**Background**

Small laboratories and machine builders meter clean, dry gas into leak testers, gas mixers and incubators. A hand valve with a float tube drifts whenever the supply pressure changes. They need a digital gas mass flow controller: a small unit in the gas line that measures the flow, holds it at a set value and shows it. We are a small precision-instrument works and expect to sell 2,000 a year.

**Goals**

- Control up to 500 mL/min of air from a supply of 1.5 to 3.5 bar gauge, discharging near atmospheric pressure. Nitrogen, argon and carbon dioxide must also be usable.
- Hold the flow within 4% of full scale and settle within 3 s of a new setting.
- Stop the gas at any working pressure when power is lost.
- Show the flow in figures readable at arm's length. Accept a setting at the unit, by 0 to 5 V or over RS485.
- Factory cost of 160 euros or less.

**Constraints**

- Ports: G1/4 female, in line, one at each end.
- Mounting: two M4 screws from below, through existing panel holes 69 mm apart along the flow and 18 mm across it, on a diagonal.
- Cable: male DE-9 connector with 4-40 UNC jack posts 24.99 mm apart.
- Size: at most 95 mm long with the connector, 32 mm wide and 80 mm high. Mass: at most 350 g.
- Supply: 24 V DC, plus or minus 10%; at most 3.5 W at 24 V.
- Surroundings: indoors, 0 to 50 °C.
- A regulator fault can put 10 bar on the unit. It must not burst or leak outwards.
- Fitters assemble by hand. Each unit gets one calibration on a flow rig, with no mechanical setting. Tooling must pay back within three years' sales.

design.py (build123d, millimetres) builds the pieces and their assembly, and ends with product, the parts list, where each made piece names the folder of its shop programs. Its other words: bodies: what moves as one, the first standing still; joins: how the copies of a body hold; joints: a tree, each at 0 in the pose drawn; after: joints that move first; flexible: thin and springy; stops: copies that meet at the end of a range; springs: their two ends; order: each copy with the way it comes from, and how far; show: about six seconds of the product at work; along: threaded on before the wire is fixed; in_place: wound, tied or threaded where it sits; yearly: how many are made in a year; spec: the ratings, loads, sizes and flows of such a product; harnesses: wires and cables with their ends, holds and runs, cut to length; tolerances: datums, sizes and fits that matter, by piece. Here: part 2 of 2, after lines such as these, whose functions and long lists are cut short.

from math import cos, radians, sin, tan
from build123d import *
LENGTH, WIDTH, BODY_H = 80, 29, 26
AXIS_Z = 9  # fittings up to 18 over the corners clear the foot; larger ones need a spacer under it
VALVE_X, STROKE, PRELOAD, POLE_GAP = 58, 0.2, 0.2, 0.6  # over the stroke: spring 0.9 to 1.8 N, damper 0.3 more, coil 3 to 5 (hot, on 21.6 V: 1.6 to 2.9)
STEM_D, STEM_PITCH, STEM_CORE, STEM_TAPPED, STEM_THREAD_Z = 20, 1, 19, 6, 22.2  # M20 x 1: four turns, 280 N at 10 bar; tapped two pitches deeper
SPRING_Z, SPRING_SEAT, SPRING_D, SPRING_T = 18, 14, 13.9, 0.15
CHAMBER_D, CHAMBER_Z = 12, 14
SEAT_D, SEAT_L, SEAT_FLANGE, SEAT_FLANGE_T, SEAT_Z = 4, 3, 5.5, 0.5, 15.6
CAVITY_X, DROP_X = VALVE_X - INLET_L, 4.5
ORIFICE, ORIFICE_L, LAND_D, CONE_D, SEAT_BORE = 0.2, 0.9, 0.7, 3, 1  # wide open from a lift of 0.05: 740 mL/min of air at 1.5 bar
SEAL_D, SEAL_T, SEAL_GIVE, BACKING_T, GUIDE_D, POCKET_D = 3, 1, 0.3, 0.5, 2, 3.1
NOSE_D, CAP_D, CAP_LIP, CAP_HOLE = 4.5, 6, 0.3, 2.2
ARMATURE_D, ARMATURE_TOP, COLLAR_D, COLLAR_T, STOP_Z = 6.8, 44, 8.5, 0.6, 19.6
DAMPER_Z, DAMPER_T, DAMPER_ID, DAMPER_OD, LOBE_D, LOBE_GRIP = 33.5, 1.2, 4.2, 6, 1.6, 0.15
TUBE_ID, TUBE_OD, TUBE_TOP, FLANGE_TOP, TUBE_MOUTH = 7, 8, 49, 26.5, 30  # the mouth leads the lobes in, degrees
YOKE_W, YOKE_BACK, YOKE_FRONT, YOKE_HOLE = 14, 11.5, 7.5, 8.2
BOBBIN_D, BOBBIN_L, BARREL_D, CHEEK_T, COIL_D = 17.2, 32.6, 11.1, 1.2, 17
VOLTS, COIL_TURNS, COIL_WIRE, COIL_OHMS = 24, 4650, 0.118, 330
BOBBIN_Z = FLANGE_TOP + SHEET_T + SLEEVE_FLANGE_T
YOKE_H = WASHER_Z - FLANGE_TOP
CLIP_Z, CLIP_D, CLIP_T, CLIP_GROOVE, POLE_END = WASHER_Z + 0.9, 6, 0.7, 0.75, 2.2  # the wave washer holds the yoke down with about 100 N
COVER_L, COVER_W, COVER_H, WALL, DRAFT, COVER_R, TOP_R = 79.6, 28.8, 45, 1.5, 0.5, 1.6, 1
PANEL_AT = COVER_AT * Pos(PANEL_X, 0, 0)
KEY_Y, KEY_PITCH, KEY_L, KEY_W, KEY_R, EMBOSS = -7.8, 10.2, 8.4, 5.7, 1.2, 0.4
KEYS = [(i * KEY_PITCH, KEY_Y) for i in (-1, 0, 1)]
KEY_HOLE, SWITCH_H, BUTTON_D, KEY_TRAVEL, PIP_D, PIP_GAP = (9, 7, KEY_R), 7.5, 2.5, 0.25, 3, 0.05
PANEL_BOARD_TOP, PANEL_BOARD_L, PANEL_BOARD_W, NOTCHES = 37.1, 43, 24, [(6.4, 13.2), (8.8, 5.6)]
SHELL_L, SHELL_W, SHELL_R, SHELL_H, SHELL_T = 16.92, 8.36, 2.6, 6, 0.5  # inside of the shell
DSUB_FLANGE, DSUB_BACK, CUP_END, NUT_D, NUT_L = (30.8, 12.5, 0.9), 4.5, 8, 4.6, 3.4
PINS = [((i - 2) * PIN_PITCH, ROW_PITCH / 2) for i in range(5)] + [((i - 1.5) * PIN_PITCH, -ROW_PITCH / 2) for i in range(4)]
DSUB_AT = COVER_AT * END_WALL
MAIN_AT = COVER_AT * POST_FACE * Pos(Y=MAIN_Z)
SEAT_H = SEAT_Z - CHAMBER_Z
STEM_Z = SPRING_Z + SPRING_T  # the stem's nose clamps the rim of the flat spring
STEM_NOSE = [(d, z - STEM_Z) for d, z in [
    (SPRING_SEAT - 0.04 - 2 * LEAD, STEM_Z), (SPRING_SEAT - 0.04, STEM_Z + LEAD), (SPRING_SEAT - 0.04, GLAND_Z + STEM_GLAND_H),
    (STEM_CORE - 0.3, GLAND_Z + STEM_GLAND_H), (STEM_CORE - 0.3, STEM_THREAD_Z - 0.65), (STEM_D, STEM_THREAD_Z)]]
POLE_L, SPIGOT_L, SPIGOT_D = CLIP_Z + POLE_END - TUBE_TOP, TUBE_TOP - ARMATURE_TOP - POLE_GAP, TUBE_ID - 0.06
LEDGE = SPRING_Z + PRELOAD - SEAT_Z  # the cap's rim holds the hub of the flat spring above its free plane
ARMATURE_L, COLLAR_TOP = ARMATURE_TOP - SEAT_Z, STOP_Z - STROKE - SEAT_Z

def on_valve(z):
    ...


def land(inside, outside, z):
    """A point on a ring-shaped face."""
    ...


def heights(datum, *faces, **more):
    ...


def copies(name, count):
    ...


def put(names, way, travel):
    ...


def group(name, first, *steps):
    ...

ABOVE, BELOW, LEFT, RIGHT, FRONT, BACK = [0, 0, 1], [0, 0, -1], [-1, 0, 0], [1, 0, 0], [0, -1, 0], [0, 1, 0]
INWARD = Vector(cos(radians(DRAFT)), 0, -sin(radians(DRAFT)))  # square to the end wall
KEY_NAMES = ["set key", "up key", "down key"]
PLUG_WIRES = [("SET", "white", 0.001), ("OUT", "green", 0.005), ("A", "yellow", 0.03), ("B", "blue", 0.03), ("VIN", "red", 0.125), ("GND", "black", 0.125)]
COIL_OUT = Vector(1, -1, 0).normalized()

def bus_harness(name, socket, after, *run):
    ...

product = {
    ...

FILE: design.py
    "joins": [
        *[[name, "Inlet block-1", "press"] for name in ["Laminar plug-1", *copies("Dowel", 2)]],
        ["Screen ring-1", "Inlet block-1", "snap"],
        ["Valve seat-1", "Outlet block-1", "press"],  # wetted with anaerobic sealant
        ["Seal cap-1", "Armature-1", "press"],
        ["Pole-1", "Valve stem-1", "braze"],  # nickel filler, vacuum furnace
        ["Coil-1", "Bobbin-1", "linked"],  # wound on, then impregnated
        ["Flow sensor chip-1", "Sensor board-1", "glue"],  # die attach; its six bond wires aren't drawn
        ["Overlay-1", "Cover-1", "glue"],
        ["Lens-1", "Overlay-1", "glue"],
        *[[name, "Display board-1", "solder"] for name in ["Display-1", *copies("Key switch", 3)]],  # the display's pins aren't drawn
    ],
    "joints": [
        {"name": "valve", "type": "slide", "on": "body", "moves": "armature", "at": [VALVE_X, 0, DAMPER_Z], "axis": ABOVE, "range": [0, STROKE]},
        *[{"name": key, "type": "slide", "on": "body", "moves": key, "at": (PANEL_AT * Pos(*at, PANEL_BOARD_TOP + SWITCH_H)).position,
           "axis": BELOW, "range": [0, KEY_TRAVEL]} for key, at in zip(KEY_NAMES, KEYS)],  # each switch's dome returns and stops it; the overlay flexes with it
    ],
    "stops": [
        {"joint": "valve", "at": 0, "between": ["Valve seal-1", "Valve seat-1"]},  # the land sinks about 0.05 into the rubber
        {"joint": "valve", "at": STROKE, "between": ["Armature-1", "Valve stem-1"]},
    ],
    "springs": [{"copy": "Flat spring-1", "from": ["body", [VALVE_X + SPRING_D / 2 - 0.5, 0, STEM_Z]], "to": ["armature", [VALVE_X + CAP_D / 2 - 0.3, 0, SPRING_Z]]}],
    "harnesses": [
        bus_harness("Sensor", "J2", "Board screw-1", 42, [20, -7, 40], [38, -6, 39]),
        bus_harness("Display", "J3", "Board screw-1", 62, [42, -8, 50], [35, -9, 56], [28, -7, 52], [31, -1, 47]),
        {"name": "Coil", "after": "Board screw-1",  # soldered to the winding before it is taped
         "ends": {"main": {"board": "Main board-1", "ref": "J4"},
                  "coil": {"on": "Coil-1", "by": "solder", "at": on_valve(BOBBIN_Z + BOBBIN_L / 2).position + COIL_OUT * COIL_D / 2, "out": COIL_OUT, "row": ABOVE, "pitch": 3}},
         "runs": [["main", 22, "coil"]],
         "wires": [["+24V", "main.1", "coil.1", "AWG28 red PTFE", VOLTS / COIL_OHMS], ["COIL", "main.2", "coil.2", "AWG28 black PTFE", VOLTS / COIL_OHMS]]},
        {"name": "Plug", "after": "Board screw-1",  # soldered beforehand into the cups of pins 1 to 6, which the insert holds
         "ends": {"main": {"board": "Main board-1", "ref": "J1"},
                  "plug": {"on": "Plug insert-1", "by": "solder", "at": (DSUB_AT * Pos(Z=-CUP_END)).position, "out": INWARD,
                           "pins": {str(i): (DSUB_AT * Pos(*at, -CUP_END)).position for i, at in enumerate(PINS[:len(PLUG_WIRES)], 1)}},
                  "shell": {"on": "Plug shell-1", "by": "solder", "at": (DSUB_AT * Pos(0, (SHELL_W + SHELL_T) / 2, 0.5 - DSUB_BACK)).position, "out": INWARD}},
         "holds": {"wall": {"by": "glue", "on": "Cover-1", "at": [27, -10.8, 47], "along": RIGHT}},
         "runs": [["plug", 22, "wall", 62, [34, -6, 46], [28, 1, 45], [22, -3, 52], [19, -9, 56], [15, -6, 53], "main"], ["shell", 23, "wall"]],
         "wires": [["CHASSIS", "main.1", "shell.1", "AWG28 green-yellow"],
                   *[[net, f"main.{i + 1}", f"plug.{i}", f"AWG28 {colour}", amps] for i, (net, colour, amps) in enumerate(PLUG_WIRES, 1)]]},
    ],
    "order": [
        group("stem", "Valve stem-1", put("Pole-1", ABOVE, 10)),
        {"put": ["Inlet block-1"]},
        put("Inlet screen-1", LEFT, 20),
        put("Screen ring-1", LEFT, 20),
        put(["Laminar plug-1", *copies("Dowel", 2)], RIGHT, 35),
        group("outlet", "Outlet block-1", put("Valve seat-1", ABOVE, 20), put("Joint O-ring-1", LEFT, 5)),
        put("@outlet", RIGHT, 10),
        put(copies("Block screw", 2), RIGHT, 45),
        put(copies("Tap O-ring", 2), ABOVE, 5),
        put("Sensor housing-1", ABOVE, 10),
        put(copies("Sensor dowel", 2), ABOVE, 10),
        put("Sensor O-ring-1", ABOVE, 5),
        group("sensor", "Sensor board-1", put("Flow sensor chip-1", BELOW, 5)),
        put("@sensor", ABOVE, 10),
        put("Backup plate-1", ABOVE, 10),
        put(copies("Sensor screw", 4), ABOVE, 20),
        group("plunger", "Armature-1", put("Damper-1", ABOVE, 8),
              *[put(name, BELOW, 10) for name in ["Flat spring-1", "Seal spring-1", "Seal backing-1", "Valve seal-1", "Seal cap-1"]]),
        put("@plunger", ABOVE, 25),
        put("Stem O-ring-1", ABOVE, 25),
        put("@stem", ABOVE, 25),  # its last 4 mm are screwed in with a pin spanner
        group("coil", "Bobbin-1", {"put": ["Coil-1"], "in_place": "wound"}, put("Flux sleeve-1", BELOW, 10), put("Coil pad-1", ABOVE, 5)),
        group("magnet", "Yoke-1", put("@coil", RIGHT, 20)),
        put("@magnet", ABOVE, 45),
        put("Wave washer-1", ABOVE, 6),
        put("Yoke clip-1", LEFT, 20),
        put(copies("Bracket", 2), ABOVE, 45),
        put(copies("Bracket screw", 4), ABOVE, 50),
        put("Main board-1", Plane(MAIN_AT).y_dir, 40),
        *[put(copies(name, 2), Plane(MAIN_AT).z_dir, 30) for name in ["Plain washer", "Board washer", "Board screw"]],
        group("display", "Display board-1", *[put(list(pair), ABOVE, 10) for pair in zip(copies("Key switch", 3), copies("Key button", 3))],
              put(["Display-1", "Display LED-1"], ABOVE, 10)),
        group("panel", "Overlay-1", put("Lens-1", BELOW, 5)),
        group("cover", "Cover-1", put("@display", BELOW, 50), put(copies("Display screw", 4), BELOW, 50),
              put("@panel", ABOVE, 5),
              {"put": ["Plug shell-1", "Plug insert-1", *copies("Plug pin", 9)], "path": [INWARD * (SHELL_H + 0.2), [0, 0, -45]]},
              put(copies("Jack post", 2), -INWARD, 10)),
        put("@cover", ABOVE, 45),
        put(["Cover screw-1", "Cover screw-2"], FRONT, 8),
        put(["Cover screw-3", "Cover screw-4"], BACK, 8),
    ],
    "show": [
        {"light": True, "seconds": 1},
        *[{"move": {key: depth}, "seconds": 0.3} for key in KEY_NAMES[:2] for depth in (KEY_TRAVEL, 0)],
        {"move": {"valve": STROKE}, "seconds": 1.2},
        *[{"move": {"down key": depth}, "seconds": 0.3} for depth in (KEY_TRAVEL, 0)],
        {"move": {"valve": STROKE / 4}, "seconds": 1},
        {"move": {"valve": 0}, "seconds": 1},
    ],
    "tolerances": {  # at the worst: preload 0.2 +-0.06, stroke 0.2 +-0.1, pole gap 0.6 +-0.14, room of the wave washer 0.9 +-0.38
        "Outlet block": heights([CAVITY_X - DROP_X, 0, CHAMBER_Z], ([CAVITY_X, (CHAMBER_D + SPRING_SEAT) / 4, SPRING_Z], 0.02)),
        "Valve seat": heights(land(SEAT_D, SEAT_FLANGE, 0), (land(ORIFICE, LAND_D, SEAT_H), 0.02), ra=0.2),
        "Seal cap": heights(land(NOSE_D, CAP_D, LEDGE), (land(CAP_HOLE, SEAL_D, 0), 0.02)),
        "Armature": heights(land(NOSE_D, CAP_D, LEDGE + SPRING_T), (land(ARMATURE_D, COLLAR_D, COLLAR_TOP), 0.02), (land(0, ARMATURE_D, ARMATURE_L), 0.03)),
        "Valve stem": heights(land(CHAMBER_D, STEM_NOSE[0][0], 0), (land(COLLAR_D, CHAMBER_D, STOP_Z - STEM_Z), 0.02),
                              (land(TUBE_ID, TUBE_OD, TUBE_TOP - STEM_Z), 0.03), (land(TUBE_OD, STEM_D, FLANGE_TOP - STEM_Z), 0.05)),
        "Pole": heights(land(TUBE_ID, TUBE_OD, 0), (land(0, SPIGOT_D, -SPIGOT_L), 0.02), (land(CLIP_D, TUBE_OD, CLIP_Z + CLIP_T - TUBE_TOP), 0.05)),
        "Yoke": heights(land(YOKE_HOLE, YOKE_W, 0), (land(YOKE_HOLE, YOKE_W, YOKE_H), 0.25)),
    },
    "spec": {
        "size": [LENGTH + SHELL_H - WALL, WIDTH, BODY_H + COVER_H + EMBOSS], "grams": 295,
        "volts": VOLTS, "watts": 3, "bar": 10, "range_c": [0, 50], "celsius": [0, 50], "meets": ["air", "N2", "Ar", "CO2"],
        "wetted": [f"{name}-1" for name in [
            "Inlet block", "Outlet block", "Inlet screen", "Screen ring", "Laminar plug", "Sensor housing", "Sensor board", "Flow sensor chip",
            "Valve seat", "Valve seal", "Seal backing", "Seal spring", "Seal cap", "Flat spring", "Armature", "Damper", "Valve stem", "Pole",
            "Joint O-ring", "Sensor O-ring", "Stem O-ring"]] + copies("Tap O-ring", 2),
        "mates": [["Inlet block-1", "G1/4", [0, 0, AXIS_Z], LEFT], ["Outlet block-1", "G1/4", [LENGTH, 0, AXIS_Z], RIGHT],
                  ["Inlet block-1", "M4"], ["Outlet block-1", "M4"], ["Plug shell-1", "D-sub DE-9"]],
        "flows": [{"of": "air", "bar": 10, "in": [2, 0, AXIS_Z], "out": [LENGTH - 2, 0, AXIS_Z], "open": {"valve": STROKE}, "shut": {"valve": 0}, "bore": ORIFICE}],
        "loads": [{"in": name, "bar": 10} for name in ["Inlet block-1", "Outlet block-1", "Valve stem-1"]],
    },
}
